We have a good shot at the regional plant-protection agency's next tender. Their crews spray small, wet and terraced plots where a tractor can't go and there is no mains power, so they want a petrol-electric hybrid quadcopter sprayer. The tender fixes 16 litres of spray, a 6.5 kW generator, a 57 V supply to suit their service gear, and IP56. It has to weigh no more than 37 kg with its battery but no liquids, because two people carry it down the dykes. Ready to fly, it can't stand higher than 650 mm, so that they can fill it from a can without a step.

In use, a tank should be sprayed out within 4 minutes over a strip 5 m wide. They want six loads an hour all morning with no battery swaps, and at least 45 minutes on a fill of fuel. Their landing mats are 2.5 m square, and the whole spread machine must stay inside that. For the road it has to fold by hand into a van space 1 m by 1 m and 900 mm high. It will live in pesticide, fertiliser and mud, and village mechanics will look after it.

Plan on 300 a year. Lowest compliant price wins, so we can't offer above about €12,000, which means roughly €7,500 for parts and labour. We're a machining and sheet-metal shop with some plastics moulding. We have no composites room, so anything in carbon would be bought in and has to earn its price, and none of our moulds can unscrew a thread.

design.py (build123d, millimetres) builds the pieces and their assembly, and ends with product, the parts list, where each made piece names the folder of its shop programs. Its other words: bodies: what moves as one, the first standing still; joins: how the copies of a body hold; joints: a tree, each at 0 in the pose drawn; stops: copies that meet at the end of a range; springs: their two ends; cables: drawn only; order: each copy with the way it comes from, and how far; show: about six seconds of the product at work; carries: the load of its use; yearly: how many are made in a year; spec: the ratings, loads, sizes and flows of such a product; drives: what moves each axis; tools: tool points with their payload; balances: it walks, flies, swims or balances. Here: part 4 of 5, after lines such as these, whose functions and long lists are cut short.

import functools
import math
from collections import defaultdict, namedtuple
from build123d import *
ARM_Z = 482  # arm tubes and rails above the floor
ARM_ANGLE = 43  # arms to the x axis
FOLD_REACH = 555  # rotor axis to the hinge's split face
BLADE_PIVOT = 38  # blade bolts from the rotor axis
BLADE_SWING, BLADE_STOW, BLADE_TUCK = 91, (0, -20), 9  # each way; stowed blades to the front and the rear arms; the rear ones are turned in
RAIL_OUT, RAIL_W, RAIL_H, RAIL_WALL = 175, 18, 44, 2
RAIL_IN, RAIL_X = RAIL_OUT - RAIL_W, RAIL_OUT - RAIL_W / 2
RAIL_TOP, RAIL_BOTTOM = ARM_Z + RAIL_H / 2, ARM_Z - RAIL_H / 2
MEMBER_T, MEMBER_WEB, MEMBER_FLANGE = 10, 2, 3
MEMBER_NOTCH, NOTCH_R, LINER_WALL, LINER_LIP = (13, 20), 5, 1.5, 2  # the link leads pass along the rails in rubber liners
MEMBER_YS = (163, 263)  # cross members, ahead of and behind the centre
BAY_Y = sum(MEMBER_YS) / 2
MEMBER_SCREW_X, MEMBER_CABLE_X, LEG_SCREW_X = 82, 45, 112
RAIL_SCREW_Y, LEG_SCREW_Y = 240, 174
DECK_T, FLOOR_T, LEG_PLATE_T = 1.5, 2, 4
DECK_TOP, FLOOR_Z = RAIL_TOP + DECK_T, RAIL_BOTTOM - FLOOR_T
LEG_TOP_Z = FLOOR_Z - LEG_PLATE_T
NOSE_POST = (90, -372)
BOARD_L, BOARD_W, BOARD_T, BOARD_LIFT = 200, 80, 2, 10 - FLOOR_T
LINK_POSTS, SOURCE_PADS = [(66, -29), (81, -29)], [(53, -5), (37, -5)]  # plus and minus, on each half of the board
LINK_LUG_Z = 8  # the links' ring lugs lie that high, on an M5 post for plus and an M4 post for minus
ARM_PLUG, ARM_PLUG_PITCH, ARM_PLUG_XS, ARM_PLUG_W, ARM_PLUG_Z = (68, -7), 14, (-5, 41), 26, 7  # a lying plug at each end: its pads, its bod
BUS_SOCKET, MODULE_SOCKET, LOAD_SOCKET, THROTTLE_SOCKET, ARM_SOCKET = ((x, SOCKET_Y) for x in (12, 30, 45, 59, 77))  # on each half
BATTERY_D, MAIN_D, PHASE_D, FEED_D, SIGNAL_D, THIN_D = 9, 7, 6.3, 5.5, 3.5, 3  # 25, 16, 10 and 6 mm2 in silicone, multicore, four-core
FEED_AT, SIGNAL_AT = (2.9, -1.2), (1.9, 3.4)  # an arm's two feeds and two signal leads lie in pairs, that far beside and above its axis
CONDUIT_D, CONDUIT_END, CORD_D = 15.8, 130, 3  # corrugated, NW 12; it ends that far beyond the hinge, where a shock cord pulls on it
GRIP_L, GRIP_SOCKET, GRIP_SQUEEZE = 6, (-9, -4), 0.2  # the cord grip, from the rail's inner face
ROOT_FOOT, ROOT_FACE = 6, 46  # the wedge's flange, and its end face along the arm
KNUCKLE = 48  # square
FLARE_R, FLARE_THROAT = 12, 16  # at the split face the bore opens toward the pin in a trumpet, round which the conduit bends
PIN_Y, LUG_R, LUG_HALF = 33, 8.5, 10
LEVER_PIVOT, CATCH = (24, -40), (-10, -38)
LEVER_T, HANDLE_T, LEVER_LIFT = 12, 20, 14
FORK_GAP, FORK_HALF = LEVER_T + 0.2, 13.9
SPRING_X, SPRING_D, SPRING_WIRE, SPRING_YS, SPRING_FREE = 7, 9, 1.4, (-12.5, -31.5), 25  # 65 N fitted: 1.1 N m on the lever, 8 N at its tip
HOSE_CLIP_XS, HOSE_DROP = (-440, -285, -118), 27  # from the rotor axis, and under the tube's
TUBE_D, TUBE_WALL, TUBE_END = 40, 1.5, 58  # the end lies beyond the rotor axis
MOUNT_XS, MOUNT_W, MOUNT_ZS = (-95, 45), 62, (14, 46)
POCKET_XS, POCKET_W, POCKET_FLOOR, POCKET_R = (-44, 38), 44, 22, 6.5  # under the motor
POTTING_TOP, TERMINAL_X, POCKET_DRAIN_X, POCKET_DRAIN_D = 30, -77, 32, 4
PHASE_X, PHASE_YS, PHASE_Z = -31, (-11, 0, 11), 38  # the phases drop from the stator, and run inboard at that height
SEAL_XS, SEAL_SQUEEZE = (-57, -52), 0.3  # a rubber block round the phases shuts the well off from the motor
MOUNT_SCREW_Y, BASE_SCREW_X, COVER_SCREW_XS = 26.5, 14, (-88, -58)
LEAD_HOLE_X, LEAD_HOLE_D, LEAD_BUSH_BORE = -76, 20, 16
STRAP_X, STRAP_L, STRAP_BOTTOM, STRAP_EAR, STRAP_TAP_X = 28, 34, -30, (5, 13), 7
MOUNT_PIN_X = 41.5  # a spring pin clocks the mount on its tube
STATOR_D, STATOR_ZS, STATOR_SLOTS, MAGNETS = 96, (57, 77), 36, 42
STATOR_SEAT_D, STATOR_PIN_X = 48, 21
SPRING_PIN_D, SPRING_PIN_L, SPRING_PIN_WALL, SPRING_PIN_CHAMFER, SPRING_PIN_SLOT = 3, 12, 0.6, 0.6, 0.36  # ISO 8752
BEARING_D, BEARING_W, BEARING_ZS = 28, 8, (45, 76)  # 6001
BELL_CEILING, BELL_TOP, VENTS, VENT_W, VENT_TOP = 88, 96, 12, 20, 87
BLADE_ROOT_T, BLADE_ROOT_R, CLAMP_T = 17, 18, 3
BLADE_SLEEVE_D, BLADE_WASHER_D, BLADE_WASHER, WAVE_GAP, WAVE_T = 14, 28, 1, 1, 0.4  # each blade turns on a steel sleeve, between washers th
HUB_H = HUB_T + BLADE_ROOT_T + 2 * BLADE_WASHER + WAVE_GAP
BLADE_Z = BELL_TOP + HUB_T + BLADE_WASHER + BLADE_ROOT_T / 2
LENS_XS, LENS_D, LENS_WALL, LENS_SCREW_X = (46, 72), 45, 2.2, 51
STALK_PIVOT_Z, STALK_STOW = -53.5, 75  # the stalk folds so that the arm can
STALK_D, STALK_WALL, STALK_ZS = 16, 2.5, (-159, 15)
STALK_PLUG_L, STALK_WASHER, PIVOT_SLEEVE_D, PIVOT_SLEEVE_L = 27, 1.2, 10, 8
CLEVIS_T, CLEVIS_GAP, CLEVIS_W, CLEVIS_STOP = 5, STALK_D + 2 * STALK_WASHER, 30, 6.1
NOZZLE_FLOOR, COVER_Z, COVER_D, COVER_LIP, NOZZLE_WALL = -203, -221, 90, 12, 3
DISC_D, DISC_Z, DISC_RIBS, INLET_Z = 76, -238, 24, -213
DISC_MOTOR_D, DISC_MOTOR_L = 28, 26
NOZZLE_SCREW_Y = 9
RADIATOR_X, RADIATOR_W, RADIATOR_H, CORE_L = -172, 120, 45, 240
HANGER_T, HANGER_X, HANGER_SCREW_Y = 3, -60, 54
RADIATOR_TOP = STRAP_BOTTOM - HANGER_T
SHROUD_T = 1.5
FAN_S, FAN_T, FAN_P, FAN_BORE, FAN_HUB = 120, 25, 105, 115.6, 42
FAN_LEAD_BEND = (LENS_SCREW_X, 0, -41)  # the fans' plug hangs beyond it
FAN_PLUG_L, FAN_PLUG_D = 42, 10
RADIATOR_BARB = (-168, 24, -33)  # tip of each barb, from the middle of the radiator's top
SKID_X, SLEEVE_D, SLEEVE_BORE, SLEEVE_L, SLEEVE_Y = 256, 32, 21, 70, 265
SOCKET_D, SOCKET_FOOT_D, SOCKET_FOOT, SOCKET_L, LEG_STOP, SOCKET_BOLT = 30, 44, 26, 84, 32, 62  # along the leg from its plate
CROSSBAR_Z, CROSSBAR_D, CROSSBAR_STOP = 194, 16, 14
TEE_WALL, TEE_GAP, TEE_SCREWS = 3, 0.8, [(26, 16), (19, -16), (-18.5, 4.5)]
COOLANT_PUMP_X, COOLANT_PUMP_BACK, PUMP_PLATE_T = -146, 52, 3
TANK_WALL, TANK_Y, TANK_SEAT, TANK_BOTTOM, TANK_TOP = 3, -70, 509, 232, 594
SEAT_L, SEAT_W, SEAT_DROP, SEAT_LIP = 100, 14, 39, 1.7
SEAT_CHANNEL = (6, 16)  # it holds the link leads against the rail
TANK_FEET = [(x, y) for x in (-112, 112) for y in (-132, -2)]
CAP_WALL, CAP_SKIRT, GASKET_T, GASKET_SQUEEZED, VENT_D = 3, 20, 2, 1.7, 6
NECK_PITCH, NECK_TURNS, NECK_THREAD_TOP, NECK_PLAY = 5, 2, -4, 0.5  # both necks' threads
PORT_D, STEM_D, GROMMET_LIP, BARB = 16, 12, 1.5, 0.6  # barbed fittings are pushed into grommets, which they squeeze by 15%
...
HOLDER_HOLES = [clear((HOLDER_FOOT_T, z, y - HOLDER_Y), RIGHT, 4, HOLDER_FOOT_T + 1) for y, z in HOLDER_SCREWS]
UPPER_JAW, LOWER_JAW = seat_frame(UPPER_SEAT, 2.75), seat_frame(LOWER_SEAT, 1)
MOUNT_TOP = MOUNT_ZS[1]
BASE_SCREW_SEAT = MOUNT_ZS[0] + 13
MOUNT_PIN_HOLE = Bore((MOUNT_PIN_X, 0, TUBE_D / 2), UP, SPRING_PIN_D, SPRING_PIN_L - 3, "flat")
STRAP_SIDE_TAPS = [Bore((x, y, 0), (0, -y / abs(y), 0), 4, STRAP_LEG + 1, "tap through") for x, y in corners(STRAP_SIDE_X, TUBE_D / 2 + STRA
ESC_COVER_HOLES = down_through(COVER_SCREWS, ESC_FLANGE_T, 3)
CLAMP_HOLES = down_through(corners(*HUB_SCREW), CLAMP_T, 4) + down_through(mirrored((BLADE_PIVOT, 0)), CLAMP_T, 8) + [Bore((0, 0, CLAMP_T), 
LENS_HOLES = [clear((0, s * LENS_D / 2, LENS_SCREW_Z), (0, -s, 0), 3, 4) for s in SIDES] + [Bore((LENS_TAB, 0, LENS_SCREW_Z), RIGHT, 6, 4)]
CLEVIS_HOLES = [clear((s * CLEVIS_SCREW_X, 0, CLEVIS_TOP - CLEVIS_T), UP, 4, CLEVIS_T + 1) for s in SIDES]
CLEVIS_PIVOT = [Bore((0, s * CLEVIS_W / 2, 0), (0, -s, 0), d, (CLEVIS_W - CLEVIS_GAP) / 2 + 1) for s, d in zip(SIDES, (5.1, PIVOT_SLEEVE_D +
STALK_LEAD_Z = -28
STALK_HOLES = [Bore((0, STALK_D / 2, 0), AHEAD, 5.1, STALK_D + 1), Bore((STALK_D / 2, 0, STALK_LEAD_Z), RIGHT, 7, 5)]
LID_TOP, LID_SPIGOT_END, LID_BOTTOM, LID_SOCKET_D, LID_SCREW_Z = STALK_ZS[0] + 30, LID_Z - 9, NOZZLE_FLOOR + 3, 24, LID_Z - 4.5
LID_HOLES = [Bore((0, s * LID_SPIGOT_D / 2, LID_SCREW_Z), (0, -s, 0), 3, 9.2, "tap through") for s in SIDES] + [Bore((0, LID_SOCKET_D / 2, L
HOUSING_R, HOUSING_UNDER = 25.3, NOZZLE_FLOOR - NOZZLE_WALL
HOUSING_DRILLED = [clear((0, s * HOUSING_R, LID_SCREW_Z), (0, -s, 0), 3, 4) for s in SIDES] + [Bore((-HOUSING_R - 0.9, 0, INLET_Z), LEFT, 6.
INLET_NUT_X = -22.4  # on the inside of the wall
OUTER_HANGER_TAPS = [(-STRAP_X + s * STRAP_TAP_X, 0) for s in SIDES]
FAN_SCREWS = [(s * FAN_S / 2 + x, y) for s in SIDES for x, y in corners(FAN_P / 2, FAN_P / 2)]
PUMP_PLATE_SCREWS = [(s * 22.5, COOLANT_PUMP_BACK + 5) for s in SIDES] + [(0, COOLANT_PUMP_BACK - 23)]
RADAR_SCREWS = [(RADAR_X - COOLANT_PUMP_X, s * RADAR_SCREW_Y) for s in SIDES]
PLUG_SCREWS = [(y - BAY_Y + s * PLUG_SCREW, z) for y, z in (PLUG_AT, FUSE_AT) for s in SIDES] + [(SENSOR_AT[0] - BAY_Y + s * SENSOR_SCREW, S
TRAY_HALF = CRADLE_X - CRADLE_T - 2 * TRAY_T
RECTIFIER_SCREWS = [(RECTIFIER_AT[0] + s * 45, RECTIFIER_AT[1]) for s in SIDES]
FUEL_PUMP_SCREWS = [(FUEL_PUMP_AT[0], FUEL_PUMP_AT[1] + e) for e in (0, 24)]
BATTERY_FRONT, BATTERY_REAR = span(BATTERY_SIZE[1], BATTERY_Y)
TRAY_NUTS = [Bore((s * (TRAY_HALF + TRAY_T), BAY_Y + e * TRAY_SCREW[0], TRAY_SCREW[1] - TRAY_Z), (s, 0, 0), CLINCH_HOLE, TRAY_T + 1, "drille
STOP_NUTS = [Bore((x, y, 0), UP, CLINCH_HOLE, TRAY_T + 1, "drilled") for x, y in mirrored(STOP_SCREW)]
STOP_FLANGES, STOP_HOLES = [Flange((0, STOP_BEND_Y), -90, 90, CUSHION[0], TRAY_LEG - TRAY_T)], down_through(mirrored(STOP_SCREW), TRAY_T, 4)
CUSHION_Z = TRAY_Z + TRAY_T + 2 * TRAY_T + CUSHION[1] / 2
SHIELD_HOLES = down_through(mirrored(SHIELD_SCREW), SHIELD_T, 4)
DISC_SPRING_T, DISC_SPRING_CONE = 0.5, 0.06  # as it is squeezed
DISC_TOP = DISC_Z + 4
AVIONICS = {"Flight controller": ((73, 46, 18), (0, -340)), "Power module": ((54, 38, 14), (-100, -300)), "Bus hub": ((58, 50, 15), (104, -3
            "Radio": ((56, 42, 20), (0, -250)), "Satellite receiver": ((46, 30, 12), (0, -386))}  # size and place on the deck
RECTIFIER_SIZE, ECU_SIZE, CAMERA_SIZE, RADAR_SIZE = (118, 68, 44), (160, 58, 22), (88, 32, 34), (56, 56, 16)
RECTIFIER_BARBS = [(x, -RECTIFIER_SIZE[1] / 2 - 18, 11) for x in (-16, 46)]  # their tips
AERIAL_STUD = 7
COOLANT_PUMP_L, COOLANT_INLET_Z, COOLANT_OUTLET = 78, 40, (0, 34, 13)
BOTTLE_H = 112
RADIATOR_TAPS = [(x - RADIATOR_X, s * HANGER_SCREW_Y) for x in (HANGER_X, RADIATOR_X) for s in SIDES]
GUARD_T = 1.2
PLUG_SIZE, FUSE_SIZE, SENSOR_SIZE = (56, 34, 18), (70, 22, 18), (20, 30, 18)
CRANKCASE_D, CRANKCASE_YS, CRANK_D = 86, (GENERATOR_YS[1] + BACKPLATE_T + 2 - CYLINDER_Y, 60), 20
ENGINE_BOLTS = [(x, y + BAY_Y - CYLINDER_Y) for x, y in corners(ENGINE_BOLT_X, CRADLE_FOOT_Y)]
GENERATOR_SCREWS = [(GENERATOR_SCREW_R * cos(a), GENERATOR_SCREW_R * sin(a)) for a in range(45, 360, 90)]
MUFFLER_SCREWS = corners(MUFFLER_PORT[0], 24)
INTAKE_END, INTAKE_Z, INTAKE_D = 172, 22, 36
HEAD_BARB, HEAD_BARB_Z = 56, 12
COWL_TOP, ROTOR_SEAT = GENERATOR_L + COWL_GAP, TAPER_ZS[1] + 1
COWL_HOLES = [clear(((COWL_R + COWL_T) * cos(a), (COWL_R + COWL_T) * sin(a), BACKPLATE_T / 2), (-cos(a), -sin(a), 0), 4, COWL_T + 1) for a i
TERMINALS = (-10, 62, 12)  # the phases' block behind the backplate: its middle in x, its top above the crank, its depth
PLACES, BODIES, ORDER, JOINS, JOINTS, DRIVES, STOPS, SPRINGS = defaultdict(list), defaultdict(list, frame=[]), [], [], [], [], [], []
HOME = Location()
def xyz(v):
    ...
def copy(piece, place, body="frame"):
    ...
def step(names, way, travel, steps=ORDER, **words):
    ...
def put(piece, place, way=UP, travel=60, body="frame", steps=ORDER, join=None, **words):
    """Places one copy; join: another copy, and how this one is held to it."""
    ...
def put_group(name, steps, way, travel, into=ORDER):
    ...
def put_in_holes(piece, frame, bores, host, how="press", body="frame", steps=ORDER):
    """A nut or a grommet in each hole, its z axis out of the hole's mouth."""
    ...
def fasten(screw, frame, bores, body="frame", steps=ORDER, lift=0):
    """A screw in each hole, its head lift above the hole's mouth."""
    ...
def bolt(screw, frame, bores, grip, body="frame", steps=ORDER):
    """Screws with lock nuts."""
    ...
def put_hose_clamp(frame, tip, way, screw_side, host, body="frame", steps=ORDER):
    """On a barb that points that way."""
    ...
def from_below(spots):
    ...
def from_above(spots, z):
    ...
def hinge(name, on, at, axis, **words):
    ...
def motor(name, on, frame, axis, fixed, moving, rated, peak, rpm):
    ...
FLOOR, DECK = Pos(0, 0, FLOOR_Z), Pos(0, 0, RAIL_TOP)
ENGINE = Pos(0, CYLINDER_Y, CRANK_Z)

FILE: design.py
GENERATOR = ENGINE * Plane((0, CRANKCASE_YS[0], 0), x_dir=LEFT, z_dir=AHEAD).location
TRAY = Pos(0, 0, TRAY_Z)
RECTIFIER = TRAY * Pos(*RECTIFIER_AT, TRAY_T)
PUMP_PLATE = Pos(COOLANT_PUMP_X, CROSSBAR_END.Y, CROSSBAR_Z - CROSSBAR_D / 2 - PUMP_PLATE_T)
CLUNK = facing((*FUEL_NECK, DECK_TOP + TANK_WALL + 0.2 + CLUNK_D / 2), AFT)
BOARD_Z = RAIL_BOTTOM + BOARD_LIFT
BOARD_TOP = BOARD_Z + BOARD_T


def build_rail(side):
    steps, frame = [], Pos(side * RAIL_X, 0, ARM_Z)
    rail = put("Rail", frame, steps=steps)
    put_in_holes("Rivet nut M4", frame, RAIL_EDGE_HOLES + rail_side_holes(side, HOLDER_SCREWS + BOTTLE_SCREWS * (side < 0)), rail, "crimp", steps=steps)
    step([copy("Rail sleeve", frame * facing(b.at, b.along)) for b in RAIL_SLEEVE_HOLES], LEFT, RAIL_W + 2, steps)
    for end in SIDES:
        put("Harness cord grip", Plane((side * RAIL_IN, end * ROOT_Y, ARM_Z), x_dir=(0, -side, 0), z_dir=(-side, 0, 0)).location, (-side, 0, 0), 15, steps=steps, join=(rail, "press"))
    put_group(f"rail {side:+d}", steps, (side, 0, 0), 60)


def build_floor(end, name):
    steps = []
    floor = put(name, FLOOR, steps=steps)
    for x, y in board_screws(end):
        put("Board standoff", FLOOR * Pos(x, y, 0), DOWN, 12, steps=steps, join=(floor, "press"))
    if end < 0:
        put_in_holes("Clinch nut M4", FLOOR, clinch_holes(PUMP_SCREWS + METER_SCREWS, FLOOR_T), floor, steps=steps)
    put_group(name.lower(), steps, DOWN, 60)


def build_frame():
    build_rail(1)
    for end in SIDES:
        for y, inward in zip(MEMBER_YS, SIDES):
            frame = Plane((0, end * (y - inward * MEMBER_T / 2), ARM_Z), x_dir=LEFT, z_dir=(0, end * inward, 0)).location
            steps = []
            member = put("Cross member", frame, steps=steps)
            put_in_holes("Harness grommet", frame, MEMBER_HOLES, member, steps=steps)
            for side in SIDES if y == MEMBER_YS[0] else ():
                put("Lead liner", frame * Rot(0, 0, 90 - 90 * side) * Pos(RAIL_IN, 0, 0), (side, 0, 0), 20, steps=steps, join=(member, "press"))
            put_group(f"member {end * y:+d}", steps, RIGHT, 60)
    build_rail(-1)
    for a in ARMS:
        root = Pos(a.side * RAIL_OUT, a.end * ROOT_Y, ARM_Z) * Rot(0, 90 - 90 * a.side, 0) * Rot(90 + 90 * a.end, 0, 0)
        put("Arm root A" if a.side > 0 else "Arm root B", root, (a.side, 0, 0))
        fasten("Cap screw M5x35", root, ROOT_HOLES)
    build_floor(-1, "Front floor")
    build_floor(1, "Rear floor")
    fasten("Cap screw M5x12", FLOOR, from_below(member_screws(-1)))


def build_skids():
    for side in SIDES:
        steps, frame = [], skid_frame(side)
        skid = put("Skid", frame, steps=steps)
        for end in SIDES:
            put("Foot sleeve", frame * Pos(end * SLEEVE_Y - SLEEVE_L / 2, 0, 0) * Rot(0, 90, 0), steps=steps, join=(skid, "press"), along=skid)
        for end in SIDES:
            socket = socket_frame(side, end)
            put("Leg socket", socket, heading(socket, *DOWN), SOCKET_L, steps=steps)
            for s in SIDES:
                put("Washer M5", socket * facing((0, s * SOCKET_D / 2, SOCKET_BOLT), (0, s, 0)), heading(socket, 0, s, 0), 10, steps=steps)
            bolt("Cap screw M5x40", socket * Pos(0, 1, 0), SOCKET_CROSS, SOCKET_D + 2, steps=steps)
            put("Leg plate", Pos(0, 0, LEG_TOP_Z + LEG_PLATE_T / 2) * Rot(90 - 90 * end, 90 - 90 * side, 0) * Pos(0, 0, -LEG_PLATE_T / 2), steps=steps)
            fasten("Cap screw M5x14", HOME, from_above(socket_screws(end, [side]), FLOOR_Z), steps=steps)
        put_group(f"skid {side:+d}", steps, DOWN, 100)
    for side, end in corners(1, 1):
        for screw, spots in zip(("Cap screw M5x16", "Button screw M4x16"), leg_plate_screws(end, [side])):
            fasten(screw, Pos(0, 0, LEG_TOP_Z), from_below(spots))
    bar_place = Pos(0, CROSSBAR_END.Y, CROSSBAR_Z)
    bar = put("Crossbar", bar_place, AHEAD)
    for side, skid in zip(SIDES, ("Skid-1", "Skid-2")):
        at = leg_point(side, -1, CROSSBAR_Z)
        tee = Plane(at, x_dir=(-side, 0, 0), z_dir=Vector(-side, 0, 0).cross(leg_point(side, -1, FLOOR_Z) - at)).location
        for name, place in (("Tee half A", tee), ("Tee half B", tee * Rot(180, 0, 0))):
            JOINS.append([put(name, place, heading(place, *UP), 30, join=(skid, "clamp")), bar, "clamp"])
        fasten("Tapping screw 2.9x13", tee, from_above(TEE_SCREWS, TEE_GAP / 2 + TEE_EAR))
    steps = []
    put("Pump plate", PUMP_PLATE, steps=steps)
    frame = PUMP_PLATE * Pos(0, COOLANT_PUMP_BACK, 0)
    pump = put("Coolant pump", frame, AFT, 60, steps=steps)
    put("Terrain radar", PUMP_PLATE * Pos(RADAR_X - COOLANT_PUMP_X, 0, -RADAR_SIZE[2]), DOWN, steps=steps)
    fasten("Button screw M4x10", PUMP_PLATE, from_above(PUMP_PLATE_SCREWS + RADAR_SCREWS, PUMP_PLATE_T), steps=steps)
    put_hose_clamp(frame, (0, 0, COOLANT_INLET_Z), UP, AHEAD, pump, steps=steps)
    put_hose_clamp(frame, COOLANT_OUTLET, AFT, UP, pump, steps=steps)
    put_group("coolant pump", steps, DOWN, 60)
    bolt("Cap screw M4x25", bar_place, CROSSBAR_HOLES, CROSSBAR_D + PUMP_PLATE_T)

def build_power_set():
    left, right = (Plane((side * CRADLE_X, BAY_Y, 0), x_dir=(0, -side, 0), z_dir=(-side, 0, 0)).location for side in SIDES)
    put("Cradle side", left, DOWN, 40)
    steps = []
    put("Cradle side", right, steps=steps)
    for name, at in (("Battery plug", PLUG_AT), ("Battery fuse", FUSE_AT), ("Battery sensor", SENSOR_AT)):
        put(name, Plane((-CRADLE_X, *at), x_dir=AFT, z_dir=RIGHT).location, RIGHT, 20, steps=steps)
    fasten("Button screw M4x10", right, from_above(PLUG_SCREWS, CRADLE_T), steps=steps)
    put_group("right cradle", steps, AFT, 200)
    fasten("Cap screw M5x16", FLOOR * Pos(0, 0, -CRADLE_T), from_below(member_screws(1)))
    for y in (BAY_Y - CRADLE_FOOT_Y, BAY_Y + CRADLE_FOOT_Y):
        for side in SIDES:
            put("Rubber mount", Pos(side * BUFFER_X, y, BEARER_Z - BUFFER_H), UP, 30)
        fasten("Cap screw M6x8", Pos(0, y, CRADLE_BOTTOM), from_below(mirrored((BUFFER_X, 0))))
        put("Engine bearer", Pos(0, y, BEARER_Z), UP, 30)
        fasten("Cap screw M6x10", Pos(0, y, BEARER_Z), from_above(mirrored((BUFFER_X, 0)), BEARER_T))
    steps = []
    engine, crank = copy("Engine", ENGINE), copy("Crankshaft", ENGINE, "crank")
    heads = [copy("Cylinder head", ENGINE * Plane((s * HEAD_X, 0, 0), x_dir=(0, 0, -s), z_dir=(s, 0, 0)).location) for s in SIDES]
    step([engine, crank, *heads], UP, 100, steps)
    for head, frame in zip(heads, PLACES["Cylinder head"]):
        for s in SIDES:
            put_hose_clamp(frame, (s * HEAD_BARB, 0, HEAD_BARB_Z), (s, 0, 0), UP, head, steps=steps)
    motor("crank", "frame", ENGINE, AFT, engine, crank, 9.3, 10, 7500)
    put("Generator stator", GENERATOR, AHEAD, 70, steps=steps)
    fasten("Cap screw M5x20", GENERATOR, from_above(GENERATOR_SCREWS, 10), steps=steps)
    put("Generator rotor", GENERATOR, AHEAD, 70, "crank", steps)
    put("Thick washer M8", GENERATOR * Pos(0, 0, ROTOR_SEAT), AHEAD, 20, "crank", steps)
    fasten("Cap screw M8x25", GENERATOR, from_above([(0, 0)], ROTOR_SEAT + ROTOR_WASHER_T), "crank", steps)
    put("Generator cowl", GENERATOR, AHEAD, 70, steps=steps)
    fasten("Button screw M4x8", GENERATOR, COWL_HOLES, steps=steps)
    muffler = Pos(0, CYLINDER_Y, MUFFLER_PORT[1])
    put("Muffler", muffler, DOWN, 60, steps=steps)
    fasten("Cap screw M5x12", muffler * Pos(0, 0, -4), from_below(MUFFLER_SCREWS), steps=steps)
    put("Heat shield", muffler * Pos(0, 0, SHIELD_Z), AHEAD, 90, steps=steps)
    fasten("Button screw M4x8", muffler * Pos(0, 0, SHIELD_Z), SHIELD_HOLES, steps=steps)
    put("Air filter", ENGINE * facing((0, INTAKE_END, INTAKE_Z), AFT), AFT, 30, steps=steps, join=(engine, "clamp"))
    put_group("power set", steps, DOWN, 120)
    fasten("Cap screw M6x16", ENGINE, from_above(ENGINE_BOLTS, BEARER_Z + BEARER_T - CRANK_Z))
    steps = []
    tray = put("Power tray", TRAY, steps=steps)
    put_in_holes("Clinch nut M4", TRAY, TRAY_NUTS + STOP_NUTS, tray, steps=steps)
    rectifier = put("Rectifier", RECTIFIER, steps=steps)
    for tip in RECTIFIER_BARBS:
        put_hose_clamp(RECTIFIER, tip, AHEAD, UP, rectifier, steps=steps)
    put("Fuel pump", TRAY * Pos(*FUEL_PUMP_AT, TRAY_T), steps=steps)
    fasten("Button screw M4x10", TRAY, from_below(RECTIFIER_SCREWS + FUEL_PUMP_SCREWS), steps=steps)
    put("Battery mat", TRAY * Pos(0, BATTERY_Y, TRAY_T), steps=steps, join=(tray, "glue"))
    for s in SIDES:
        put("Battery cushion", Plane((s * (TRAY_HALF + TRAY_T), BAY_Y + TRAY_SCREW[0] - CUSHION_HOLE[0], CUSHION_Z), x_dir=AFT, z_dir=(-s, 0, 0)).location, (-s, 0, 0), 15, steps=steps, join=(tray, "glue"))
    battery = put("Battery", TRAY * Pos(0, BATTERY_Y, TRAY_T + MAT_T), AFT, 140, steps=steps)
    JOINS.append([put("Battery strap", TRAY, steps=steps, join=(tray, "tie"), in_place="threaded"), battery, "tie"])
    aside = []
    stop = put("Battery stop", TRAY * Pos(0, 0, TRAY_T), steps=aside)
    put("Battery cushion", Plane((0, BATTERY_REAR + CUSHION[2], CUSHION_Z), x_dir=LEFT, z_dir=AHEAD).location, AHEAD, 15, steps=aside, join=(stop, "glue"))
    put_group("battery stop", aside, AFT, 40, steps)
    fasten("Button screw M4x8", TRAY * Pos(0, 0, TRAY_T), STOP_HOLES, steps=steps)
    put_group("tray", steps, AFT, 240)
    fasten("Button screw M4x8", TRAY, [b._replace(along=-Vector(b.along)) for b in TRAY_NUTS], lift=TRAY_T + CRADLE_T)


def build_bays():
    for end in SIDES:
        steps, frame = [], Pos(0, end * BAY_Y, BOARD_Z) * Rot(0, 0, 90 - 90 * end)
        board = put("Distribution board", frame, steps=steps)
        for side in SIDES:
            put("Arm plug", frame * Location((*on_side(side, ARM_PLUG), BOARD_T), (0, 0, 90 - 90 * side)), UP, 10, steps=steps, join=(board, "solder"))
        put_group(f"board {end:+d}", steps, UP, 60)
        fasten("Cap screw M3x8", HOME, from_above(board_screws(end), BOARD_TOP))
    for side in SIDES:
        put("Spray pump", FLOOR * Pos(side * SPRAY_PUMP[0], SPRAY_PUMP[1], 0), DOWN, 40)
        put("Flow meter", FLOOR * Pos(side * METER_AT[0], METER_AT[1], 0), DOWN, 50)
    for bore in from_below(PUMP_SCREWS):
        fasten("Cap screw M4x10", FLOOR * Pos(0, 0, -4), [bore])
    fasten("Button screw M4x8", FLOOR * Pos(0, 0, -METER_TAB_T), from_below(METER_SCREWS))
    put("Camera", FLOOR * Pos(0, CAMERA_Y, -CAMERA_SIZE[2]), DOWN)
    fasten("Button screw M4x10", FLOOR, from_above(mirrored((CAMERA_SCREW_X, CAMERA_Y)), FLOOR_T))
    put("Aerial", FLOOR * Pos(*AERIAL_AT, 0), DOWN, 10)
    put("Thin nut M6", FLOOR * Pos(*AERIAL_AT, FLOOR_T), UP, 10)
    step([copy("Nose post", Pos(x, y, RAIL_BOTTOM)) for x, y in mirrored(NOSE_POST)], UP, 20)
    fasten("Button screw M4x10", FLOOR, from_below(mirrored(NOSE_POST)))
    steps = []
    deck = put("Front deck", DECK, steps=steps)
    put_in_holes("Clinch nut M4", DECK, CANOPY_NUTS, deck, steps=steps)
    put_group("front deck", steps, UP, 60)
    fasten("Button screw M5x10", DECK, from_above(member_screws(-1), DECK_T))
    fasten("Button screw M4x10", DECK, from_above(mirrored(NOSE_POST), DECK_T))
    fasten("Button screw M4x12", DECK, from_above(mirrored((RAIL_X, -RAIL_SCREW_Y)), DECK_T))
    for name, (_, at) in AVIONICS.items():
        put(name, Pos(*at, DECK_TOP), join=(deck, "glue"))  # on foam tape, but the radio on heat-conducting tape: the deck cools it
    put_grommet("Harness grommet", DECK, FUEL_LINE_HOLE, put("Rear deck", DECK))
    fasten("Button screw M4x12", DECK, REAR_DECK_SCREWS)
    put("Engine controller", Plane((0, ECU_Y, ECU_SCREW[1]), x_dir=LEFT, z_dir=AFT).location, AFT)
    fasten("Button screw M4x8", DECK, ECU_SCREWS)
    for side, rail in zip(SIDES, ("Rail-1", "Rail-2")):
        frame = Plane((side * RAIL_OUT, HOLDER_Y, ARM_Z), x_dir=(side, 0, 0), z_dir=(0, -side, 0)).location
        holder = put("Arm holder", frame, (side, 0, 0))
        fasten("Button screw M4x16", frame, HOLDER_HOLES)
        put("Holder pad", frame * LOWER_JAW, heading(frame * LOWER_JAW, *LEFT), join=(holder, "glue"))
        put("Upper pad", frame * UPPER_JAW, heading(frame * UPPER_JAW, *LEFT), join=(holder, "glue"))
        put("Tank seat", Plane((side * RAIL_IN, TANK_Y, RAIL_TOP), x_dir=(side, 0, 0), z_dir=(0, -side, 0)).location, join=(rail, "glue"))
    bottle = put("Expansion bottle", Pos(*BOTTLE), RIGHT)
    fasten("Button screw M4x16", HOME, [Bore((-RAIL_OUT - 4, y, ARM_Z + z), LEFT, 0, 0) for y, z in BOTTLE_SCREWS])
    put("Pressure cap", Pos(*BOTTLE) * Pos(0, 0, BOTTLE_H + 10), UP, 20, join=(bottle, "press"))  # it locks on the bottle's bayonet


def stowed(a):
    """The joints' values before an arm folds: lever lifted, blades laid side by side along the arm, stalk swung in."""
    along = heading(a.drive, *RIGHT)
    turn = (math.degrees(math.atan2(along.Y, along.X)) + a.spin * BLADE_STOW[a.end > 0] - a.blades) % 180 - 90
    first = 1 if cos(a.blades + turn + 90) * along.X + sin(a.blades + turn + 90) * along.Y > 0 else -1
    values = {f"{a.name} lever": LEVER_LIFT, f"{a.name} rotor": round(a.spin * turn, 1), f"{a.name} blade 1": 90 * first, f"{a.name} blade 2": -90 * first}
    return values | ({f"{a.name} stalk": STALK_STOW} if a.end > 0 else {})


def build_arm(a):
    body, lever_body, h = f"{a.name} arm", f"{a.name} lever", a.hinge
    out, pin_up, lever_side = heading(h, *LEFT), heading(h, *UP), heading(h, *AHEAD)
    fixed = put("Fixed knuckle", h, out)
    fasten("Cap screw M5x20", h, FIXED_HOLES[1:8:2], lift=10 - FIXED_L)
    steps = []
    knuckle = put("Arm knuckle", h, body=body, steps=steps)
    put("Hinge bush", h * Pos(0, PIN_Y, -LUG_HALF), pin_up, 30, body, steps, (knuckle, "press"))
    spring = put("Lock spring", h * facing((SPRING_X, SPRING_YS[0], 0), AHEAD), lever_side, 30, body, steps)
    lever = put("Lock lever", h, lever_side, 40, lever_body, steps)
    put("Lever pin", h * Pos(*LEVER_PIVOT, -FORK_GAP / 2), pin_up, 35, body, steps)
    put_group(f"{a.name} knuckle", steps, out, 60)
    put("Washer M8", h * Pos(0, PIN_Y, KNUCKLE / 2), pin_up, 10)
    put("Hinge pin", h * Pos(0, PIN_Y, HINGE_SEAT), pin_up, 55)
    catch = put("Catch pin", h * Pos(*CATCH_AXIS, -FORK_GAP / 2), pin_up, 40)
    put("Lock nut M5", h * facing((*CATCH_AXIS, -FORK_HALF), DOWN), -pin_up, 12)
    tube = put("Arm tube", a.drive, out, 70, body, join=(knuckle, "clamp"))
    fasten("Cap screw M4x16", h, COLLAR_HOLES[::2], body)
    fasten("Set screw M5x6", h, COLLAR_SETS, body)
    side = 1 + (a.side < 0)
    hinge(body, "frame", point(h, 0, PIN_Y, 0), pin_up, range=[0, a.fold], after=stowed(a), holds_by=[lever, catch])  # folded, each arm lies behind its pad's lips
    hinge(lever_body, body, point(h, *LEVER_PIVOT, 0), -pin_up, range=[0, LEVER_LIFT])
    STOPS.extend([{"joint": body, "at": 0, "between": [knuckle, fixed]}, {"joint": body, "at": a.fold, "between": [tube, f"Arm holder-{side}" if a.end < 0 else f"Holder pad-{side}"]},
                  {"joint": lever_body, "at": 0, "between": [lever, knuckle]}, {"joint": lever_body, "at": LEVER_LIFT, "between": [lever, fixed]}])
    SPRINGS.append({"copy": spring, "from": [body, xyz(point(h, SPRING_X, SPRING_YS[0], 0))], "to": [lever_body, xyz(point(h, SPRING_X, SPRING_YS[1], 0))]})
    for x in HOSE_CLIP_XS if a.end > 0 else ():
        put("Hose clip", a.drive * Pos(x, 0, 0), out, TUBE_END - x + 10, body, join=(tube, "clamp"))
    if a.end < 0:
        put("Pipe clamp", a.drive * Pos(RADIATOR_X, 0, 0), out, 250, body, join=(tube, "clamp"))
    build_drive(a, body, tube)
    (build_radiator if a.end < 0 else build_nozzle)(a, body)


def rotor_frame(a):
    return Pos(a.drive.position) * Rot(0, 0, a.blades)


def build_drive(a, body, tube):
    d, rotor, spins = a.drive, rotor_frame(a), f"{a.name} rotor"
    steps = []
    mount = put("Motor mount", d, body=body, steps=steps, join=(tube, "clamp"))
    put("Mount pin", d * Pos(MOUNT_PIN_X, 0, TUBE_D / 2 + MOUNT_PIN_HOLE.depth), DOWN, 20, body, steps, (mount, "press"))
    put("Lead bush", d * Pos(LEAD_HOLE_X, 0, MOUNT_ZS[0]), UP, 35, body, steps, (mount, "press"))
    put("Speed controller", d, body=body, steps=steps, join=(mount, "glue"))  # bedded to its top in heat-conducting compound
    put("Cord pin", d * facing(CORD_PIN_HOLE.at, AFT), heading(d, *AFT), TUBE_D + 5, body, join=(tube, "press"))
    put_group(f"{a.name} mount", steps, UP, 40)
    put("Phase seal", d * Plane.YZ.offset(SEAL_XS[0]).location, UP, 20, body, join=(mount, "press"))
    steps = []
    base = put("Stator base", d, body=body, steps=steps)
    put("Stator pin", d * Pos(STATOR_PIN_X, 0, STATOR_ZS[0] + SPRING_PIN_L / 2), UP, 15, body, steps, (base, "press"))
    for z, way in zip(BEARING_ZS, (DOWN, UP)):
        rings = [copy("Bearing outer ring", d * Pos(0, 0, z), body), copy("Bearing inner ring", rotor * Pos(0, 0, z), spins)]
        step(rings, way, 15, steps)
        JOINS.append([rings[0], base, "press"])  # with retaining compound, for the warm motor
        put("Long spacer" if way == DOWN else "Short spacer", rotor * Pos(0, 0, z + BEARING_W), UP, 40, spins, steps)
    stator, magnets = copy("Motor stator", d, body), copy("Magnet ring", rotor, spins)
    step([stator, magnets], UP, 40, steps)
    JOINS.append([stator, base, "glue"])
    bell = put("Motor bell", rotor, UP, 20, spins, steps, (magnets, "glue"))
    put("Motor shaft", rotor, UP, 60, spins, steps, (bell, "press"))
    put("Large washer M5", rotor * Pos(0, 0, BEARING_ZS[0] - 1.2), DOWN, 10, spins, steps)
    fasten("Cap screw M5x12", rotor * Pos(0, 0, BEARING_ZS[0] - 1.2), from_below([(0, 0)]), spins, steps)
    put_group(f"{a.name} motor", steps, UP, 30)
    fasten("Cap screw M3x25", d * Pos(0, 0, BASE_SCREW_SEAT), from_below(corners(BASE_SCREW_X, MOUNT_SCREW_Y)), body)
    motor(spins, body, d, (0, 0, a.spin), stator, magnets, 7, 10, 4500)  # 0.087 N m an ampere. The blades lift 15.8 kgf at 3000 rpm with 6.9 N m, and 22 kgf at 3600 rpm with 9.8 N m
    steps = []  # the phases' lugs are screwed down from above before the cover goes on
    cover = put("Controller cover", d * Pos(0, 0, MOUNT_TOP), body=body, steps=steps)
    put("Cover gasket", d * Pos(0, 0, MOUNT_TOP), DOWN, 10, body, steps, (cover, "glue"))
    put_group(f"{a.name} cover", steps, heading(d, *RIGHT), 30)
    fasten("Cap screw M3x8", d * Pos(0, 0, MOUNT_TOP), ESC_COVER_HOLES, body)
    for s in SIDES:
        put("Motor strap", d * Pos(s * STRAP_X, 0, 0), DOWN, 45, body, join=(tube, "clamp"))
    fasten("Cap screw M4x16", d * Pos(0, 0, STRAP_EAR[0]), from_below(corners(STRAP_X, MOUNT_SCREW_Y)), body)  # 1.2 N m each: the straps then hold 58 N m about the tube
    for s in SIDES:
        fasten("Button screw M4x8", d * Pos(s * STRAP_X, 0, 0), STRAP_SIDE_TAPS, body)
    out, lens = heading(d, *LEFT), d * Pos(LENS_XS[0], 0, 0) * Rot(0, 90, 0)
    put_grommet("Lead grommet", d, TUBE_HOLES[1], tube, body)
    put("Status light", d * Pos(TUBE_END, 0, 0) * Rot(0, 90, 0), out, 10, body, join=(tube, "glue"))
    put("Light lens", lens, out, 30, body)
    fasten("Tapping screw 2.9x6.5", lens, LENS_HOLES[:2], body)


def build_radiator(a, body):
    d = a.drive
    top = d * Pos(RADIATOR_X, 0, RADIATOR_TOP)
    put("Outer hanger", d * Pos(0, 0, RADIATOR_TOP), DOWN, 20, body)
    fasten("Button screw M4x10", d * Pos(0, 0, RADIATOR_TOP), from_below(OUTER_HANGER_TAPS), body)
    put("Inner hanger", top, DOWN, 20, body)
    fasten("Cap screw M6x10", top, from_below([(0, 0)]), body)
    radiator = put("Radiator", top, DOWN, 30, body)
    for s in SIDES:
        put_hose_clamp(top, (RADIATOR_BARB[0], s * RADIATOR_BARB[1], RADIATOR_BARB[2]), RIGHT, DOWN, radiator, body)
    fasten("Button screw M4x10", top, from_above(RADIATOR_TAPS, HANGER_T), body)
    shroud = top * Pos(0, 0, -RADIATOR_H - SHROUD_T) * Rot(0, 0, 90 - 90 * a.side)
    put("Fan shroud", shroud, DOWN, 30, body)
    for k, s in enumerate(SIDES, 1):
        place, name = shroud * Pos(s * FAN_S / 2, 0, -FAN_T), f"{a.name} fan {k}"
        unit = [copy("Fan frame", place, body), copy("Fan rotor", place, name)]
        step(unit, DOWN, 30)
        motor(name, body, place, UP, *unit, 0.012, 0.02, 2300)
        put("Fan guard", place, DOWN, 10, body)
    fasten("Cap screw M4x35", shroud * Pos(0, 0, -FAN_T - GUARD_T), from_below(FAN_SCREWS), body)
    put("Fan plug", d * fan_plug(a), DOWN, 20, body)


def fan_plug(a):
    return Pos(*FAN_LEAD_BEND) * Rot(0, 0, -a.side * 122) * Rot(0, 38, 0) * Pos(13 + FAN_PLUG_L / 2, 0, 0)


def build_nozzle(a, body):
    f, name, disc_body = a.drive * Pos(0, 0, STALK_PIVOT_Z), f"{a.name} stalk", f"{a.name} disc"
    clevis = put("Stalk clevis", f, DOWN, 20, body)
    fasten("Cap screw M4x12", f, CLEVIS_HOLES, body)
    steps = []
    stalk = put("Stalk", f, body=name, steps=steps)
    put("Stalk plug", f, UP, 30, name, steps, (stalk, "glue"))
    put_grommet("Lead grommet", f, STALK_HOLES[1], stalk, name, steps)
    put_group(name, steps, DOWN, 40)
    washers = [copy("Friction washer", f * facing((0, s * STALK_D / 2, 0), (0, s, 0)), body) for s in SIDES]
    step(washers, heading(f, *LEFT), 25)
    stack = f * facing((0, -CLEVIS_GAP / 2, 0), AHEAD)  # the nut presses the washers through a sleeve and two nested disc springs: 650 N, which holds 1.6 N m
    for piece, z in (("Pivot sleeve", 0), ("Disc spring", PIVOT_SLEEVE_L), ("Disc spring", PIVOT_SLEEVE_L + DISC_SPRING_T)):
        put(piece, stack * Pos(0, 0, z), heading(stack, *UP), 12, body)
    bolt("Cap screw M5x40", f, CLEVIS_PIVOT[:1], (CLEVIS_W + CLEVIS_GAP) / 2 + PIVOT_SLEEVE_L + 2 * DISC_SPRING_T + DISC_SPRING_CONE, body)
    hinge(name, body, f.position, heading(f, *AFT), range=[0, STALK_STOW], holds_by=[washers[0], stalk])
    STOPS.extend({"joint": name, "at": at, "between": [stalk, clevis]} for at in (0, STALK_STOW))
    steps, floor = [], f * Pos(0, 0, NOZZLE_FLOOR)
    put("Nozzle housing", f, body=name, steps=steps)
    unit = [copy("Disc motor", floor, name), copy("Disc motor shaft", floor, disc_body)]
    step(unit, UP, 90, steps)
    motor(disc_body, name, f, UP, *unit, 0.075, 0.1, 10000)  # 2.75 L/min ask 0.07 N m at full speed
    fasten("Cap screw M3x8", f * Pos(0, 0, HOUSING_UNDER), from_below([(0, s * NOZZLE_SCREW_Y) for s in SIDES]), name, steps)
    put("Thin nut M6", f * Plane((INLET_NUT_X, 0, INLET_Z), x_dir=UP, z_dir=LEFT).location, DOWN, 40, name, steps)
    put("Nozzle inlet", f * Plane(HOUSING_DRILLED[-1].at, x_dir=UP, z_dir=RIGHT).location, heading(f, *RIGHT), 25, name, steps)
    put("Spray disc", f * Pos(0, 0, DISC_TOP), DOWN, 20, disc_body, steps)
    put("Lock nut M4", f * facing((0, 0, DISC_Z), DOWN), DOWN, 12, disc_body, steps)
    put("Nozzle lid", f, UP, 40, name, steps)
    fasten("Button screw M3x8", f, HOUSING_DRILLED[:2], name, steps, lift=0.15)
    put_group(f"{a.name} nozzle", steps, DOWN, 40)
    fasten("Set screw M4x4", f, LID_HOLES[-1:], name, lift=4 - (LID_SOCKET_D - STALK_D) / 2)


def build_cap(name, on, neck, gasket):
    squeezed = neck * Pos(0, 0, GASKET_SQUEEZED)
    steps, body = [], name.lower()
    cap = put(name, squeezed, body=body, steps=steps)
    put(gasket, neck, heading(neck, *DOWN), 30, body, steps, (cap, "press"))
    put("Cap vent", squeezed * Pos(0, 0, CAP_WALL), heading(neck, *UP), 10, body, steps, (cap, "press"))
    put_group(body, steps, heading(neck, *UP), 24)
    ORDER[-1] |= {"lead": NECK_PITCH, "at": xyz(neck.position)}
    JOINTS.append({"name": body, "type": "screw", "on": on, "moves": body, "at": xyz(neck.position), "axis": xyz(heading(neck, *UP)), "pitch": NECK_PITCH, "range": [0, 1260], "comes_out": True})


def put_grommet(piece, frame, bore, host, body="frame", steps=ORDER):
    return put_in_holes(piece, frame, [bore], host, "press", body, steps)[0]


def put_fitting(piece, bore, tank, travel, body="frame", steps=ORDER, x_dir=LEFT):
    seal, out = put_grommet("Tank grommet", HOME, bore, tank, body, steps), -Vector(bore.along)
    put(piece, Plane(Vector(bore.at) + out * GROMMET_LIP, x_dir=x_dir, z_dir=out).location, out, travel, body, steps, (seal, "press"))

def build_tanks():
    fuel = put("Fuel tank", HOME, UP, 80)
    put("Fuel clunk", CLUNK, UP, FUEL_NECK_TOP - DECK_TOP)
    put_fitting("Fuel pickup", FUEL_HOLES[0], fuel, 120)
    put("Fuel strap", HOME, join=(fuel, "tie"), in_place="threaded")  # its toggles catch under the deck
    build_cap("Fuel cap", "frame", Pos(*FUEL_NECK, FUEL_NECK_TOP), "Fuel gasket")
    put("Canopy", HOME, UP, 150)
    fasten("Button screw M4x6", HOME, CANOPY_SCREWS, lift=0.04)
    steps = []
    tank = put("Spray tank", HOME, body="tank", steps=steps)
    for b in TANK_OUTLETS:
        put_fitting("Tank outlet", b, tank, 20, "tank", steps, UP)
    for at in TANK_FEET:
        put("Tank foot", Pos(*at, TANK_FLOOR), DOWN, 15, "tank", steps, (tank, "weld"))
    put_fitting("Level switch", TANK_SENSOR_HOLE, tank, 50, "tank", steps)
    put_group("spray tank", steps, UP, 420)
    JOINTS.append({"name": "tank", "type": "slide", "on": "frame", "moves": "tank", "at": [0, TANK_Y, TANK_SEAT], "axis": UP, "range": [0, 420], "loose": True})  # its hoses and lead are unplugged first
    build_cap("Tank cap", "tank", NECK, "Tank gasket")


def build_propeller(a):
    rotor, spins = rotor_frame(a), f"{a.name} rotor"
    hub = put("Blade hub", rotor * Pos(0, 0, BELL_TOP), UP, 20, spins)
    for k in (1, 2):
        pivot, name = rotor * Rot(0, 0, 180 * (k - 1)) * Pos(BLADE_PIVOT, 0, BLADE_Z), f"{a.name} blade {k}"
        seat = pivot * Pos(0, 0, -BLADE_ROOT_T / 2 - BLADE_WASHER)
        put("Blade sleeve", seat, UP, 20, spins)
        put("Blade washer", seat, UP, 20, spins)
        blade = put("Blade CCW" if a.spin > 0 else "Blade CW", pivot, UP, 30, name)
        washer = put("Blade washer", pivot * Pos(0, 0, BLADE_ROOT_T / 2), UP, 20, spins)
        put("Wave washer", pivot * Pos(0, 0, BLADE_ROOT_T / 2 + BLADE_WASHER), UP, 20, spins)
        hinge(name, spins, pivot.position, UP, range=[-BLADE_SWING, BLADE_SWING], holds_by=[washer, blade])
        STOPS.extend({"joint": name, "at": s * BLADE_SWING, "between": [blade, hub]} for s in SIDES)
    clamp = rotor * Pos(0, 0, BELL_TOP + HUB_H)
    put("Blade clamp", clamp, UP, 20, spins)
    fasten("Button screw M4x40", clamp, CLAMP_HOLES[:4], spins)
    fasten("Button screw M8x30", clamp, CLAMP_HOLES[4:6], spins)


# ================================================================ Cables and hoses
CABLES = []
RED, BLUE, PALE, FUEL_LINE, LEAD = "#b3261e rubber", "#1f35c4 rubber", "#e6e6e2 rubber", "#e4e1c4 rubber", "black rubber"
POLES = ((1, RED), (-1, LEAD))
COOLANT_D, FUEL_D = 14, 6
COIL_R, COIL_XS, COIL_QUARTERS = 16.5, (-390, -160), 16  # the corners of the arm leads' coil


def route(d, finish, *legs):
    """Each leg: a body, a frame and corner points in it. Each corner is rounded as far as the runs on its two sides allow."""
    spots = [(body, point(frame, *p)) for body, frame, *points in legs for p in points]
    runs = [b - a for (_, a), (_, b) in zip(spots, spots[1:])]
    turns = [0, *(tan(a.get_angle(b) / 2) for a, b in zip(runs, runs[1:])), 0]
    marks = [(*spots[0], runs[0])]
    for k in range(1, len(runs)):
        if turns[k] > 1e-3:
            radius = min(15 * d, *(runs[j].length / (turns[j] + turns[j + 1]) for j in (k - 1, k)))
            marks += [(spots[k][0], spots[k][1] + run.normalized() * (s * radius * turns[k]), run) for s, run in ((-1, runs[k - 1]), (1, runs[k]))]
        else:
            marks.append((*spots[k], runs[k]))
    marks = [m for m, after in zip(marks, marks[1:] + [spots[-1]]) if (m[1] - after[1]).length > 0.5] + [(*spots[-1], runs[-1])]
    CABLES.append({"d": d, "finish": finish, "through": [[body, xyz(at), xyz(way.normalized())] for body, at, way in marks]})


def fixed(*points, side=1):
    return ("frame", HOME, *((side * x, y, z) for x, y, z in points))


def riser(end, at, z=RAIL_TOP - 6):
    """From a board's pad or socket straight up to that height. at: x as in the machine, y outward from the bay's middle."""
    return fixed((at[0], end * (BAY_Y + at[1]), BOARD_TOP), (at[0], end * (BAY_Y + at[1]), z))


def reverse(leg):
    return (*leg[:2], *leg[:1:-1])


def along_arm(a, y, z):
    """From the bay through the rail's cord grip and the conduit into the tube. There it lies in four loose turns: they can pay out 140 mm, of which a fold takes 77 at most."""
    mitre = y * a.side * a.end * tan(ARM_ANGLE / 2)
    spots = [point(a.drive, -FOLD_REACH + x, y, z) for x in (mitre - FIXED_L - ROOT_FACE, -FLARE_R)]
    inside = fixed(*((a.side * x, spots[0].Y, spots[0].Z) for x in (RAIL_IN - GRIP_L - 8, RAIL_IN - GRIP_SOCKET[1])), *map(tuple, spots))
    start, pitch = math.degrees(math.atan2(z, y)), (COIL_XS[1] - COIL_XS[0]) / COIL_QUARTERS
    coil = [(COIL_XS[0] + k * pitch, COIL_R * cos(start + 90 * k), COIL_R * sin(start + 90 * k)) for k in range(COIL_QUARTERS + 1)]
    return inside, (f"{a.name} arm", a.drive, (FLARE_R - FOLD_REACH, y, z), (CONDUIT_END + 8 - FOLD_REACH, y, z), *coil, (COIL_XS[1] + 35, 1.6 * y, z))


def lay_conduit(a):
    """Fast in the cord grip and free in the arm. A fold draws it out round the two trumpets, no tighter than R20; as the arm is opened, its stiffness and the cord's 10 N take it back."""
    body, end = f"{a.name} arm", CONDUIT_END - FOLD_REACH
    start = fixed(*((x, a.end * ROOT_Y, ARM_Z) for x in (RAIL_IN - GRIP_SOCKET[1], RAIL_OUT)), side=a.side)
    route(CONDUIT_D, "black plastic", start, ("frame", a.hinge, (-FLARE_R, 0, 0)), (body, a.hinge, (FLARE_R, 0, 0), (CONDUIT_END, 0, 0)))
    route(CORD_D, "white fabric", (body, a.drive, (end, 0, -CONDUIT_D / 2), (CORD_PIN_HOLE.at[0] - SPRING_PIN_D / 2, 0, 0)))


def lay_arm_leads(a):
    body, hand = f"{a.name} arm", a.side * a.end
    for pole, colour in POLES:
        y, z, pin = -FEED_AT[0] * pole, FEED_AT[1], a.end * (BAY_Y + ARM_PLUG[1] - hand * pole * ARM_PLUG_PITCH / 2)
        plug = fixed(*((ARM_PLUG[0] + ARM_PLUG_XS[1] + x, pin, BOARD_TOP + ARM_PLUG_Z) for x in (0, 8)), side=a.side)
        route(FEED_D, colour, plug, *along_arm(a, y, z), (body, a.drive, (LEAD_HOLE_X + 2, y, z), (LEAD_HOLE_X + 2, y, POCKET_FLOOR)))
    y, z = SIGNAL_AT[0] * hand, SIGNAL_AT[1]
    route(SIGNAL_D, LEAD, riser(a.end, on_side(a.side, THROTTLE_SOCKET)), *along_arm(a, -y, z), (body, a.drive, (LEAD_HOLE_X - 3, 0, z), (LEAD_HOLE_X - 3, 0, POCKET_FLOOR)))
    route(SIGNAL_D, LEAD, riser(a.end, on_side(a.side, ARM_SOCKET)), *along_arm(a, y, z), (body, a.drive, (-100, 11 * hand, 5), (-10, 11 * hand, 5), (TUBE_END - 3, 0, 6)))
    lay_conduit(a)
    for y in PHASE_YS:
        route(PHASE_D, LEAD, (body, a.drive, (PHASE_X, y, STATOR_ZS[0]), (PHASE_X, y, PHASE_Z), (TERMINAL_X + 3.5, y, PHASE_Z)))
    nose = (body, a.drive, (TUBE_END - 3, 0, -3), (LENS_SCREW_X, 0, -11))
    if a.end < 0:
        plug, y = fan_plug(a), -a.side
        route(THIN_D, RED, nose, (body, a.drive, FAN_LEAD_BEND), (body, a.drive * plug, (-FAN_PLUG_L / 2, 0, 0)))
        route(SIGNAL_D, LEAD, (body, a.drive * plug, (FAN_PLUG_L / 2, 0, 0), (FAN_PLUG_L / 2 + 17, 0, 0)), (body, a.drive, (-30, 84 * y, -118), (-84, 86 * y, -96), (RADIATOR_X + FAN_S / 2, y * FAN_S / 2, -92)))
        route(THIN_D, LEAD, (body, a.drive, (RADIATOR_X + 54, y * FAN_S / 2, -92), (RADIATOR_X + 30, 67 * y, -92), (RADIATOR_X - 30, 67 * y, -92), (RADIATOR_X - 54, y * FAN_S / 2, -92)))
    else:
        belly = (body, a.drive, (LENS_SCREW_X, 0, -104), (31, 0, -104), (26, 0, STALK_PIVOT_Z + STALK_LEAD_Z))  # slack for the stalk's fold
        route(THIN_D, LEAD, nose, belly, (f"{a.name} stalk", a.drive * Pos(0, 0, STALK_PIVOT_Z), (6, 0, STALK_LEAD_Z), (-3.4, 0, STALK_LEAD_Z), (-2, 0, NOZZLE_FLOOR + DISC_MOTOR_L)))


def source_lead(pole, pad, d):
    """It lies on its pad of the rear board, and leaves the bay by the grommet ahead."""
    x, y, z = MEMBER_CABLE_X + d / 2 * pole, BAY_Y + pad[1], BOARD_TOP + d / 2
    return (pad[0], y, z), (pad[0], y - 10, z), (x, MEMBER_YS[0] + 11, ARM_Z)


def lay_power_leads():
    lid = TRAY_Z + TRAY_T + RECTIFIER_SIZE[2]
    for k in (-1, 0, 1):  # the generator's three phases rise behind its cowl
        x, y, top = point(GENERATOR, TERMINALS[0] + 7 * k, TERMINALS[1], -TERMINALS[2] / 2)
        route(PHASE_D, "#e07b1a rubber", fixed((x, y, top), (x, y, lid + 23), (x, y + 42, lid + 23), (x, y + 42, lid)))
    x, y, top = point(GENERATOR, TERMINALS[0] + 13, TERMINALS[1], -TERMINALS[2] / 2)
    route(THIN_D, LEAD, fixed((x, y, top), (x, y, lid + 23), (x, y + 42, lid + 23), (x, y + 42, lid)))  # the winding's thermistor
    out, plug, fuse = CRADLE_X + PLUG_SIZE[2] / 2, span(PLUG_SIZE[0], PLUG_AT[0]), span(FUSE_SIZE[0], FUSE_AT[0])
    for (pole, colour), pad in zip(POLES, SOURCE_PADS):
        way = source_lead(pole, pad, MAIN_D)
        route(MAIN_D, colour, fixed(*way, (way[-1][0], 128, ARM_Z), (20 + 8 * pole, 128, lid)))
        way, z = source_lead(pole, pad, BATTERY_D), PLUG_AT[1] + POLE_Z * pole
        route(BATTERY_D, colour, fixed(*way, (way[-1][0], 92 + 5 * pole, ARM_Z), (out, 84 + 5 * pole, z), (out, fuse[0] if pole > 0 else plug[0], z), side=-1))  # plus ends on the fuse, minus passes under it
        route(BATTERY_D, colour, fixed((out, plug[1], z), (out, BATTERY_REAR + 30, z), (50, BATTERY_REAR + 30, z), (50, BATTERY_REAR, z), side=-1))
        if pole > 0:
            route(BATTERY_D, colour, fixed((out, fuse[1], z), (out, plug[0], z), side=-1))

    def link(d, colour, side, z, *ends):
        """From the rear board to the front one: through the liners, and along the rail in the tank seat's channel."""
        liner, channel, tank = RAIL_IN - MEMBER_NOTCH[0] / 2, RAIL_IN - SEAT_CHANNEL[0] / 2, span(SEAT_L + 20, TANK_Y)
        half = [*ends, *((liner, y, ARM_Z + z) for y in (BAY_Y + LINK_POSTS[0][1] + 5, MEMBER_YS[0] + MEMBER_T / 2 + LINER_LIP))]
        middle = [(liner, 130, ARM_Z + z), (channel, 80, ARM_Z + z), (channel, tank[0], ARM_Z + z), (liner, -150, ARM_Z + z)]
        route(d, colour, fixed(*half, *middle, *((x, -y, z) for x, y, z in reversed(half)), side=side))

    for side, at in zip(SIDES, (MODULE_SOCKET, BUS_SOCKET)):  # the spray bus on the left; throttles, engine bus and stop lines on the right
        for (pole, colour), (x, y) in zip(POLES, LINK_POSTS):
            lug = (x + 4, BAY_Y + y, BOARD_TOP + LINK_LUG_Z)
            link(FEED_D, colour, side, 2.8 * pole - 1.8, lug, *([(x + 22, BAY_Y + y, ARM_Z + 6)] if pole > 0 else []))
        link(SIGNAL_D, LEAD, side, 5.6, *((at[0], BAY_Y + at[1], z) for z in (BOARD_TOP, RAIL_TOP - 3)), (100, 190, RAIL_TOP - 3))


def lay_engine_leads():
    y, z = ECU_Y + ECU_SIZE[2] / 2, ECU_SCREW[1] - ECU_SIZE[1] / 2
    for x, at in ((-MEMBER_CABLE_X, on_side(-1, MODULE_SOCKET)), (MEMBER_CABLE_X - 5, BUS_SOCKET)):  # its supply; its bus and the two stop lines
        route(SIGNAL_D, LEAD, riser(1, at), fixed((x, 254, ARM_Z + 3), (x, y, ARM_Z + 3), (x, y, z)))
    route(SIGNAL_D, LEAD, fixed((-26, BATTERY_REAR, 430), (-26, y, 430), (-26, y, z)))  # the battery's thermistor and cell voltages, on a plug
    # The leads below keep beside the battery, which slides out aft
    out = CRADLE_X + SENSOR_SIZE[2]
    route(THIN_D, LEAD, fixed((out, *SENSOR_AT), (out + 10, *SENSOR_AT), (out + 10, 300, SENSOR_AT[1]), (100, y + 8, 476), (53, y + 8, 490), (53, y + 4, z), side=-1))
    route(5, LEAD, fixed((52, y, z), (52, y, 478), (98, y + 9, 445), (98, y + 9, 330), (50, CYLINDER_Y + 120, 292)))  # injector, throttle servo, speed and temperature senders
    for side in SIDES:
        route(6, LEAD, fixed((72, y, z), (72, y, 492), (118, y, 456), (118, y, 320), (146, 262, CRANK_Z), (HEAD_X + 39, CYLINDER_Y + 44, CRANK_Z), side=side))
    for side, end in zip(SIDES, ((76, 150, 416), (76, 160, TRAY_Z + TRAY_T + RECTIFIER_SIZE[2]))):  # fuel pump and rectifier
        route(SIGNAL_D, LEAD, fixed((62, y, z), (62, y - 2, 484), (90, 318, 452), (90, 290, 442), (90, end[1] + 20, 442), end, side=side))
    route(THIN_D, LEAD, fixed((40, y, z + ECU_SIZE[1]), (44, y - 4, 604), (52, 284, FUEL_TOP + 10), (FUEL_PICKUP[0], FUEL_PICKUP[1] + 13, FUEL_TOP + 6)))


def lay_avionics_leads():
    z, front = DECK_TOP + 6, -MEMBER_YS[1] + 9
    route(SIGNAL_D, LEAD, riser(-1, on_side(-1, MODULE_SOCKET)), fixed((-41, front, 486), (-41, -287, 486), (-46, -291, z), (-78, -292, z)))
    route(SIGNAL_D, LEAD, riser(-1, BUS_SOCKET), fixed((41, front, 486), (41, -284, 486), (48, -287, z), (80, -287, z)))
    (module, at), (hub, to) = AVIONICS["Power module"], AVIONICS["Bus hub"]
    route(SIGNAL_D, LEAD, fixed((*at, DECK_TOP + module[2]), (*at, DECK_TOP + 32), (*to, DECK_TOP + 32), (*to, DECK_TOP + hub[2])))
    route(THIN_D, LEAD, fixed((-78, -308, z), (-62, -308, z), (-50, -332, z), (-31.5, -332, z)))
    route(SIGNAL_D, LEAD, fixed((80, -317, z), (64, -317, z), (52, -336, z), (31.5, -336, z)))
    route(THIN_D, LEAD, fixed((31.5, -350, z), (52, -350, z), (52, -386, z), (18, -386, z)))
    route(THIN_D, LEAD, fixed((-31.5, -346, z), (-40, -346, z), (-58, -346, z + 12), (-62, -250, z + 12), (-23, -250, z)))
    route(THIN_D, LEAD, fixed((23, -250, z), (38, -250, z), (34, -280, z + 6), (34, -290, 484), (AERIAL_AT[0], AERIAL_AT[1], 484), (*AERIAL_AT, FLOOR_Z + AERIAL_STUD)))
    pump_y, coolant_y = SPRAY_PUMP[1] - 25, CROSSBAR_END.Y + COOLANT_PUMP_BACK
    for side in SIDES:  # each spray pump's supply
        route(SIGNAL_D, LEAD, riser(-1, on_side(side, LOAD_SOCKET)), fixed((MEMBER_CABLE_X + 2, front, 481), (MEMBER_CABLE_X + 2, -288, 479), (28, -318, 474), (28, -318, 385), (SPRAY_PUMP[0], pump_y, 385), side=side))
    ends = [*([(22 * s, -313, 470), (22 * s, -313, 372), (s * SPRAY_PUMP[0], pump_y, 372)] for s in SIDES),  # each spray pump's PWM lead
            *([(16 * s, -307, 470), (16 * s, -307, 448), (77 * s, -300, 448), (77 * s, METER_AT[1] - 24, 448), (s * (METER_AT[0] - 9), METER_AT[1] - 9, 448)] for s in SIDES),
            [(0, -319, 470), (0, -319, 442), (0, -187, 442), (0, -187, 226), (0, TANK_Y - 12, 226)],  # level switch
            [(10, -326, 470), (10, -326, 440), (10, CAMERA_Y + CAMERA_SIZE[1] / 2, 440)],  # camera
            [(-8, -324, 470), (-10, -324, 405), (-100, -324, 405), (-124, -236, 330), (-124, -236, 225), (-90, -240, 200), (-90, coolant_y, 175), (-90, CROSSBAR_END.Y + RADAR_SIZE[1] / 2, 175)]]  # radar, beside the return hose
    for k, way in enumerate(ends):
        y = -284 - 2.5 * k
        route(THIN_D, LEAD, fixed((80, -291 - 3.6 * k, z), (66, -291 - 3.4 * k, z), (way[0][0] + 14, y, z + 3 + 1.5 * k), (way[0][0], y, 496), *way))
    route(SIGNAL_D, LEAD, fixed((-78, -300, z), (-30, -297, z + 2), (-26, -298, 494), (-14, -319, 470), (-14, -320, 410), (-104, -320, 410), (-128, -232, 330),
                                (-128, -232, 222), (-98, -234, 200), (-98, coolant_y, 150), (COOLANT_PUMP_X + 25, coolant_y, 150)))


def barb(a, y, lead):
    """A radiator's barb at the front (-1) or the rear (+1), and the straight hose on it."""
    x, z = RADIATOR_X + RADIATOR_BARB[0], RADIATOR_TOP + RADIATOR_BARB[2]
    return (f"{a.name} arm", a.drive, (x, y * a.side * RADIATOR_BARB[1], z), (x - lead, y * a.side * RADIATOR_BARB[1], z))
